We supply vacuum gripper parts to injection moulding shops, whose small robots take light mouldings out of the machine.
We need a small vacuum suction cup for these grippers, sold as a spare and made for us under contract.

1. It carries 70 g from above at 60 kPa below ambient. The theoretical pull is to be four times the weight.
2. The smooth spot it grips may be only 10 mm across, and the robot places the cup within 0.5 mm of its centre.
3. It must seal on faces up to 10 degrees off level and take up 2 mm of height difference.
4. It fits our hollow stem, which stays as it is: an 11 mm collar, then a 6 mm shank 2.5 mm long, then a rounded head 7.8 mm across and 2 mm long. The bore is 2 to 2.5 mm; an M5 thread holds the stem in the gripper.
5. An operator changes the cup by hand, without tools or glue. It must stand a straight pull of 10 N when a part snags.
6. Cups stand as close as 14 mm centre to centre. From the collar's face to the free end there is room for 15 mm.
7. Mouldings arrive at up to 120 °C, some of them clear or glossy. The cup may not scratch or colour them.
8. The air path stays open while the cup grips, so that the part drops when the valve vents.
9. It should last 500,000 grips.
10. We expect to sell 200,000 a year. The price is at most €0.50 each from the maker, with tooling up to €25,000.
11. The maker is a general rubber and plastics moulder with compression, transfer and injection presses, liquid silicone machines, extrusion, die cutting, insert moulding and a toolroom. It buys in compounds, turned parts and stampings.

---

**How wide a lip, how tall a cup**

The payload sets the smallest lip. 70 g weighs 0.69 N, and four times that is 2.75 N. At 0.06 N/mm² this takes 45.8 mm², a circle 7.6 mm across. The spot on the work sets the largest. A 10 mm spot with 0.5 mm of placing error each way leaves 9 mm, and a soft lip spreads as it flattens. I allow 9% for that, an estimate, so the free lip may be about 8.2 mm. I choose 7.8 mm. It pulls 0.06 × 47.8 = 2.9 N in theory.

Next comes the shape behind the lip. A plain flat cup is the cheapest and steadiest. With a funnel 1.6 mm deep it can give way by 1.6 mm at most, and the brief asks for 2 mm. A face 10 degrees off level also puts one side of the rim 7.8 × tan 10° = 1.4 mm below the other. So the cup needs a bellows.

One fold plus the lip is enough. The fold's crest stands 1.6 mm from the waist under the lip, so flattening that flank and the funnel gives up to 3.2 mm. I expect 2.8 mm in practice. A second fold of the same pitch, 3.5 mm from neck to waist, would raise the cup from 13.2 to 16.7 mm, and there is room for 15.

The height then divides itself. The stem reaches 4.5 mm into the cup, and a ledge about 2.1 mm thick covers its head. The bellows and lip take the upper half. The fold is 8.7 mm across, the neck below it 5.8 mm and the waist above it 3.9 mm. The narrow waist lets the lip tilt. At 10 degrees the rim's edge drops 0.7 mm, and there is about 2.8 mm between the back of the rim and the fold.

**One rubber for a hot part and a cold stem**

Nitrile is cheaper and tears less easily, but it hardens with time at 120 °C. Silicone stands that heat with room to spare. Left unpigmented, it has no colour to give to a clear moulding. Its weak point is tearing, so every hinge of the bellows gets a radius: 1 mm in the neck, 0.4 mm outside and 0.3 mm inside the crest, and 0.3 mm at the waist. The fold's wall is 0.55 mm on the flanks and about 0.9 mm at the crest.

The lip is smooth, without cleats that could print on a glossy face. Its back rises at 38 degrees and its funnel at about 33, so the wall thins toward the rim and the edge gives way first. After the blend into the funnel, a flat land about 0.2 mm wide meets the work.

For hardness I take 50 Shore A, which is about 2.2 MPa in stiffness. The bellows would like it softer. The stem decides against that, as the next section shows.

**Holding on to the stem**

A metal insert bonded into the base would hold firmly, but it adds a bought part, a primer and a loading step to a €0.50 cup. The stem already has a head, so the rubber can snap over it, and the cup stays one moulding.

A plain tight bore would do for the shank. The head would then stretch it from 5.4 to 7.8 mm, or 44%, for as long as the cup is in service, and warm rubber takes a set. I give the head its own groove, 7.5 mm across and 2 mm long, where it stretches the rubber by only 4%. Below it is the 5.4 mm land, which the 6 mm shank stretches by 11%. That land is the seal, with no O-ring.

Taken as a plain ring 5.4 mm inside and 12 mm outside, the base presses on the shank with 2.2 × 0.111 / 2.0 = 0.12 MPa, twice the vacuum. The land is short and the rubber beside it helps, so I expect nearer 0.2 MPa. A rubber half as stiff would leave 0.06 MPa by the same sum, no more than the vacuum itself.

The mouth opens at 45 degrees to 7.8 mm, as wide as the head. The head therefore spreads the land and does not roll it inward. Once it is in, it overhangs the shank by 0.9 mm all round. I estimate 13 N to push the cup on wet and 12 N to pull it off, both to be measured.

Groove and entry are exactly as long as head and shank. The collar thus seats on the mounting face, and the stem ends 3.1 mm short of the neck's narrowest point. The base is 12 mm across, which covers the 11 mm collar and leaves 2.25 mm of wall round the groove.

Air runs from the funnel through a 2.2 mm throat, the fold and a 4.7 mm neck passage into the stem. There is nothing to wire and no hose on the cup; hose, valve and pump belong to the robot.

**Getting a core out of a bellows**

The inside is wider than its openings, so the cup must stretch off its core. The chamber in the fold is 6.9 mm across and has to come through the neck passage. At 4.7 mm the passage stretches by 46%. At 3.5 mm it would have to stretch to nearly twice its width while hot, and I would expect torn necks. The neck's outside less two fold walls leaves just 4.7 mm, so I use all of it. The groove's core stretches the land by 39%.

The process follows from the price and the tooling limit. Liquid silicone injection runs fast, but I expect its cold-runner tool to take more than the tooling money. Compression has the simplest tool, but here the cavity is closed round a core and narrows to a 3.9 mm waist, which leaves no place for a blank near the lip. I choose transfer moulding of solid silicone. The mould shuts first, and the rubber flows from the thick base through the fold to the lip.

The outside needs two split halves, because neck and waist are undercut. A separate plate forms the rim and funnel, so no parting crosses the sealing face. The other level parting lies at a thin rim round the mounting face, 12.2 mm across and 0.25 mm high, where the flash tears off. Three small gates sit on the mounting face, away from both seals.

With 16 nests and a six-minute cycle, 200,000 cups take 12,500 shots, or 1,250 press hours.

**Fitting and changing**

The operator checks the lip for tears and the throat for a skin of flash, then wets the stem's head with water or alcohol, never oil. Held by its base, the cup is twisted on until the collar meets the mounting face. A worn cup is pulled off the same way. On level work of constant height, the approach should press the bellows by about 1 mm. Where the height varies, it is set to the lowest spot. On faces steeper than 6 degrees the lip shifts uphill as it tilts, so for each such moulding the robot is taught to aim 0.2 mm downhill of the spot's centre.

**Where it stands against the brief**

- Payload, 70 g with a factor of four: to be tested. The factor is 4.2 over the full lip, but 3.7 if air creeps in to the inner edge of the land. If the test shows that, the land must become narrower, since a wider lip would use up the room on the spot. Drawing the part up is tighter: I estimate 0.8 N of lift through the stroke, against 0.69 N of weight.
- 10 mm spot: to be tested. On a level face, 8.5 mm of spread lip plus 1 mm of placing error makes 9.5 mm, which leaves 0.25 mm each side. On a 10 degree face the lip, whose rim is 2.1 mm from the waist, can also shift by 2.1 × tan 10° = 0.4 mm before it flattens. Aimed at the spot's centre, the lip could run off the spot, as the shift is more than the 0.25 mm to spare. The aim 0.2 mm downhill leaves at most 0.2 mm of shift either way, and so only 0.05 mm to spare. A trial on a 10 mm spot at 10 degrees must bear this out before the cup is released for such faces.
- 10 degrees and 2 mm: the shape has room for each. Together they take 2 + 0.7 = 2.7 mm of the 2.8 mm I expect, so sealing and stroke are to be tested at both limits at once.
- Stem: met in its sizes; the seal on the shank is to be tested.
- Change by hand and 10 N pull: to be tested, estimated at 13 N on and 12 N off. That is the hold on the stem only. Spread evenly, 10 N puts about 1.2 MPa on the waist, which has some 8 mm² of rubber, and silicone of this hardness typically breaks at several times that. But a snag can pull unevenly and a nick can tear, so the pull test must include neck, fold and waist. Suction lets go at about 2.9 N, so 10 N arrives only if the part hooks the cup itself.
- Room: met, at 13.2 mm high where there is 15 mm, and about 12.3 mm across with the stem in, where cups stand 14 mm apart.
- 120 °C: met by the material, as silicone stands about 200 °C in steady use. Marking of glossy parts is to be tested.
- Open air path: to be tested. I expect vacuum to draw the throat in to 1.9 mm, slightly less than the smallest stem bore.
- 500,000 grips: to be tested.
- Volume: to be tested. It takes 1,250 press hours a year if 16 nests fit the tooling money and the six-minute cycle holds.
- Price and tooling: not costed. Before release, the maker must price the 16-nest mould against €25,000, and the cup with its rubber, press time and trimming against €0.50.

Three weak spots stay open. Nothing guides the lip sideways, so an upright face carries much less. Silicone can leave traces that spoil paint or glue, so the cup is wrong for parts that get either. The buyer has still to say whether any mouldings are gripped upright, painted or glued. And the lip is only 0.17 mm wider than the payload needs, so its moulded diameter must be checked.

design.py (build123d, millimetres) builds the pieces and their assembly, and ends with product, the parts list, where each made piece names the folder of its shop programs. Its other words: bodies: what moves as one, the first standing still; order: each copy with the way it comes from, and how far; show: about six seconds of the product at work; part_of: the larger machine; limbs: a latch, tab or flap that bends as part of its piece; yearly: how many are made in a year; spec: the ratings, loads, sizes and flows of such a product; tools: tool points with their payload.

FILE: design.py
"""Silicone bellows suction cup, 1.5 folds, nominal 8 mm lip: one moulding, standing lip up on its mounting face."""
import math

from build123d import *


# Base
BASE_D = 12
BASE_H = 6.4  # to the corner of the shoulder
SHOULDER_R = 1
SHOULDER_SLOPE = 6  # degrees, rising toward the neck
FOOT_D = 12.2  # thin rim at the mounting face, where the flash tears off
FOOT_H = 0.25
FOOT_R = 0.2  # rounds the rim into the mounting face

# Neck, fold and waist
NECK_R = 1  # one hollow from shoulder to fold; it leaves a neck 5.8 across
NECK_Z = 7.5  # where the stiff base ends and the bellows begins
FOLD_D = 8.7
FOLD_Z = 9.5
CREST_R = 0.4
FOLD_UNDER = 40  # degrees from level, neck to crest
FOLD_OVER = 27  # degrees from level, crest to waist
FOLD_WALL = 0.55
CHAMBER_R = 0.3  # inside the crest
WAIST_R = 0.3  # it leaves a waist 3.9 across

# Lip, round and trimmed of its flash
HEIGHT = 13.2
LIP_D = 7.8
RIM_W = 0.3  # flat land that meets the work first
RIM_H = 0.4
RIM_R = 0.3  # blends the rim into the funnel and into the back of the lip
FUNNEL_DEPTH = 1.6
LIP_BACK = 38  # degrees from level; steeper than the funnel, so the wall thins toward the rim
THROAT_D = 2.2
THROAT_R = 0.3  # blend into the fold's chamber

# Socket; it mates with the robot's hollow M5 cup stem, taken as a rounded head, a 6 mm shank and an 11 mm collar
# Head and shank are as long as groove and entry, so the collar seats on the mounting face and keeps the stem out of the bellows
STEM_HEAD_D = 7.8  # wet, it goes in with about 13 N and pulls out with 12 N
SOCKET_D = 5.4  # sealing land; the shank stretches it by 11%, and it presses on the shank with over three times the vacuum
SOCKET_L = 2.5  # the entry: lead-in and land
LEAD_IN = (STEM_HEAD_D - SOCKET_D) / 2  # the mouth is as wide as the head, which spreads the land and doesn't roll it inward
GROOVE_D = 7.5  # the stem's head snaps into it
GROOVE_L = 2
GROOVE_R = 0.5
BARB_R = 0.3  # edge of the land, behind which the head catches
PASSAGE_D = 4.7  # through the neck; the chamber's core stretches it by under a half as it strips
LEDGE_R = 0.6  # edge of the ledge over the head; 2 thick, it bears about 16 N without the collar's help

# Duty
STROKE = 2.8  # the lip flattens and the fold closes on itself, against 0.6 N of spring force
TILT = 12  # degrees each way, about any level axis through the waist
VACUUM_BAR = 0.6  # below ambient
SAFETY = 4  # on a smooth, level face
SUCTION_N = VACUUM_BAR / 10 * math.pi * LIP_D ** 2 / 4  # 2.9 N in theory, on the whole lip
RATED_N = round(SUCTION_N / SAFETY, 1)  # 0.7 N; the bellows draws up 0.8 N through its whole stroke


def tan(degrees):
    return math.tan(math.radians(degrees))


def flank(side, depth=0):
    """The fold's upper (side 1) or lower (side -1) flank, depth under its outer face, as a cone: (height at the axis, rise per mm of radius)."""
    slope = FOLD_OVER if side > 0 else FOLD_UNDER
    offset = (FOLD_D / 2 - CREST_R) * tan(slope) + (CREST_R - depth) / math.cos(math.radians(slope))
    return FOLD_Z + side * offset, -side * tan(slope)


def on(cone, r):
    """The point of a cone at radius r."""
    return r, cone[0] + cone[1] * r


def meet(a, b):
    """The corner in which two cones meet."""
    return on(a, (b[0] - a[0]) / (a[1] - b[1]))


SHOULDER = (BASE_H + BASE_D / 2 * tan(SHOULDER_SLOPE), -tan(SHOULDER_SLOPE))
LIP_CONE = (HEIGHT - RIM_H - LIP_D / 2 * tan(LIP_BACK), tan(LIP_BACK))
NECK = meet(SHOULDER, flank(-1))
WAIST = meet(flank(1), LIP_CONE)
WAIST_Z = WAIST[1]
THROAT_Z = HEIGHT - FUNNEL_DEPTH
LEDGE_Z = SOCKET_L + GROOVE_L


def half_section(*corners):
    """A half section to revolve about Z, from its corners: (radius, height) or (radius, height, fillet)."""
    with BuildSketch(Plane.XZ) as section:
        Polygon(*[corner[:2] for corner in corners], align=None)
        for r, z, radius in (corner for corner in corners if len(corner) == 3):
            fillet(section.vertices().sort_by_distance((r, z, 0))[0], radius)
    return section.sketch


def make_suction_cup():
    """Unpigmented silicone."""
    # Hardness 50 Shore A
    skin = half_section(
        (0, FOOT_H), (BASE_D / 2, FOOT_H), (BASE_D / 2, BASE_H, SHOULDER_R),  # base
        (*NECK, NECK_R), (*meet(flank(-1), flank(1)), CREST_R), (*WAIST, WAIST_R),  # bellows
        (LIP_D / 2, HEIGHT - RIM_H, RIM_R), (LIP_D / 2, HEIGHT), (0, HEIGHT))  # lip
    foot = half_section((0, 0), (FOOT_D / 2, 0, FOOT_R), (FOOT_D / 2, FOOT_H), (0, FOOT_H))
    funnel = half_section(
        (0, THROAT_Z), (THROAT_D / 2, THROAT_Z), (LIP_D / 2 - RIM_W, HEIGHT, RIM_R),
        (LIP_D, HEIGHT), (0, HEIGHT + 1))
    socket = half_section(
        (0, 0), (SOCKET_D / 2 + LEAD_IN, 0), (SOCKET_D / 2, LEAD_IN), (SOCKET_D / 2, SOCKET_L, BARB_R),  # land
        (GROOVE_D / 2, SOCKET_L, GROOVE_R), (GROOVE_D / 2, LEDGE_Z, GROOVE_R),  # groove
        (PASSAGE_D / 2, LEDGE_Z, LEDGE_R), (PASSAGE_D / 2, BASE_H), (0, BASE_H))  # ledge
    chamber = half_section(
        (0, BASE_H), (PASSAGE_D / 2, BASE_H), (*on(flank(-1, FOLD_WALL), PASSAGE_D / 2), NECK_R + FOLD_WALL),  # neck passage
        (*meet(flank(-1, FOLD_WALL), flank(1, FOLD_WALL)), CHAMBER_R),  # inside of the fold
        (*on(flank(1, FOLD_WALL), THROAT_D / 2), THROAT_R), (THROAT_D / 2, THROAT_Z), (0, THROAT_Z))  # throat
    with BuildPart() as cup:
        revolve(skin, Axis.Z)
        revolve(foot, Axis.Z)
        revolve(funnel, Axis.Z, mode=Mode.SUBTRACT)
        revolve(socket, Axis.Z, mode=Mode.SUBTRACT)
        revolve(chamber, Axis.Z, mode=Mode.SUBTRACT)
    return cup.part


if __name__ == "__main__":
    suction_cup = make_suction_cup()
    assembly = Compound(children=[
        Location((0, 0, 0)) * suction_cup,  # Suction cup-1
    ])

product = {
    "name": "Silicone bellows suction cup, 8 mm, 1.5 folds",
    "yearly": 200000,
    "part_of": "robot's vacuum gripper",  # stem, hose, valve and pump belong to the robot; the cup has no drive
    "pieces": {"Suction cup": {"folder": "suction_cup", "material": "silicone", "finish": "translucent white"}},
    "bodies": {"fold": ["Suction cup-1"]},
    "limbs": [
        # Waist and fold bend about any level axis to lay the lip on slanted work
        {"name": "tilt", "of": "Suction cup-1", "box": [[-LIP_D, -LIP_D, WAIST_Z], [LIP_D, LIP_D, HEIGHT + 1]],
         "at": [0, 0, WAIST_Z], "axis": [0, 1, 0], "range": [-TILT, TILT]},
        {"name": "stroke", "of": "Suction cup-1", "box": [[-BASE_D, -BASE_D, -1], [BASE_D, BASE_D, NECK_Z]],
         "at": [0, math.degrees(1), NECK_Z], "axis": [-1, 0, 0], "range": [0, STROKE]},
    ],
    "tools": [{"on": "Suction cup-1", "at": [0, 0, HEIGHT], "payload_kg": round(RATED_N / 9.81, 2)}],
    "order": [{"put": ["Suction cup-1"]}],
    "show": [
        {"move": {"tilt": TILT}, "seconds": 0.8},  # the lip finds the work's slope
        {"move": {"tilt": -TILT}, "seconds": 1.2},
        {"move": {"tilt": 0}, "seconds": 0.6},
        {"move": {"stroke": STROKE}, "seconds": 1},  # vacuum on: it grips
        {"move": {"stroke": STROKE}, "seconds": 1.2},  # it carries
        {"move": {"stroke": 0}, "seconds": 1},  # vented: it lets go and springs back
    ],
    "spec": {
        "size": [FOOT_D, FOOT_D, HEIGHT],
        "grams": 0.8,
        "loads": [{"on": "Suction cup-1", "newtons": RATED_N, "way": [0, 0, 1], "at": [0, 0, HEIGHT]}],
        # The pressure is below ambient, and it draws the throat in to 1.9
        "flows": [{"of": "air", "bar": VACUUM_BAR, "in": [0, 0, THROAT_Z + FUNNEL_DEPTH / 2], "out": [0, 0, SOCKET_L / 2], "bore": 2}],
    },
}
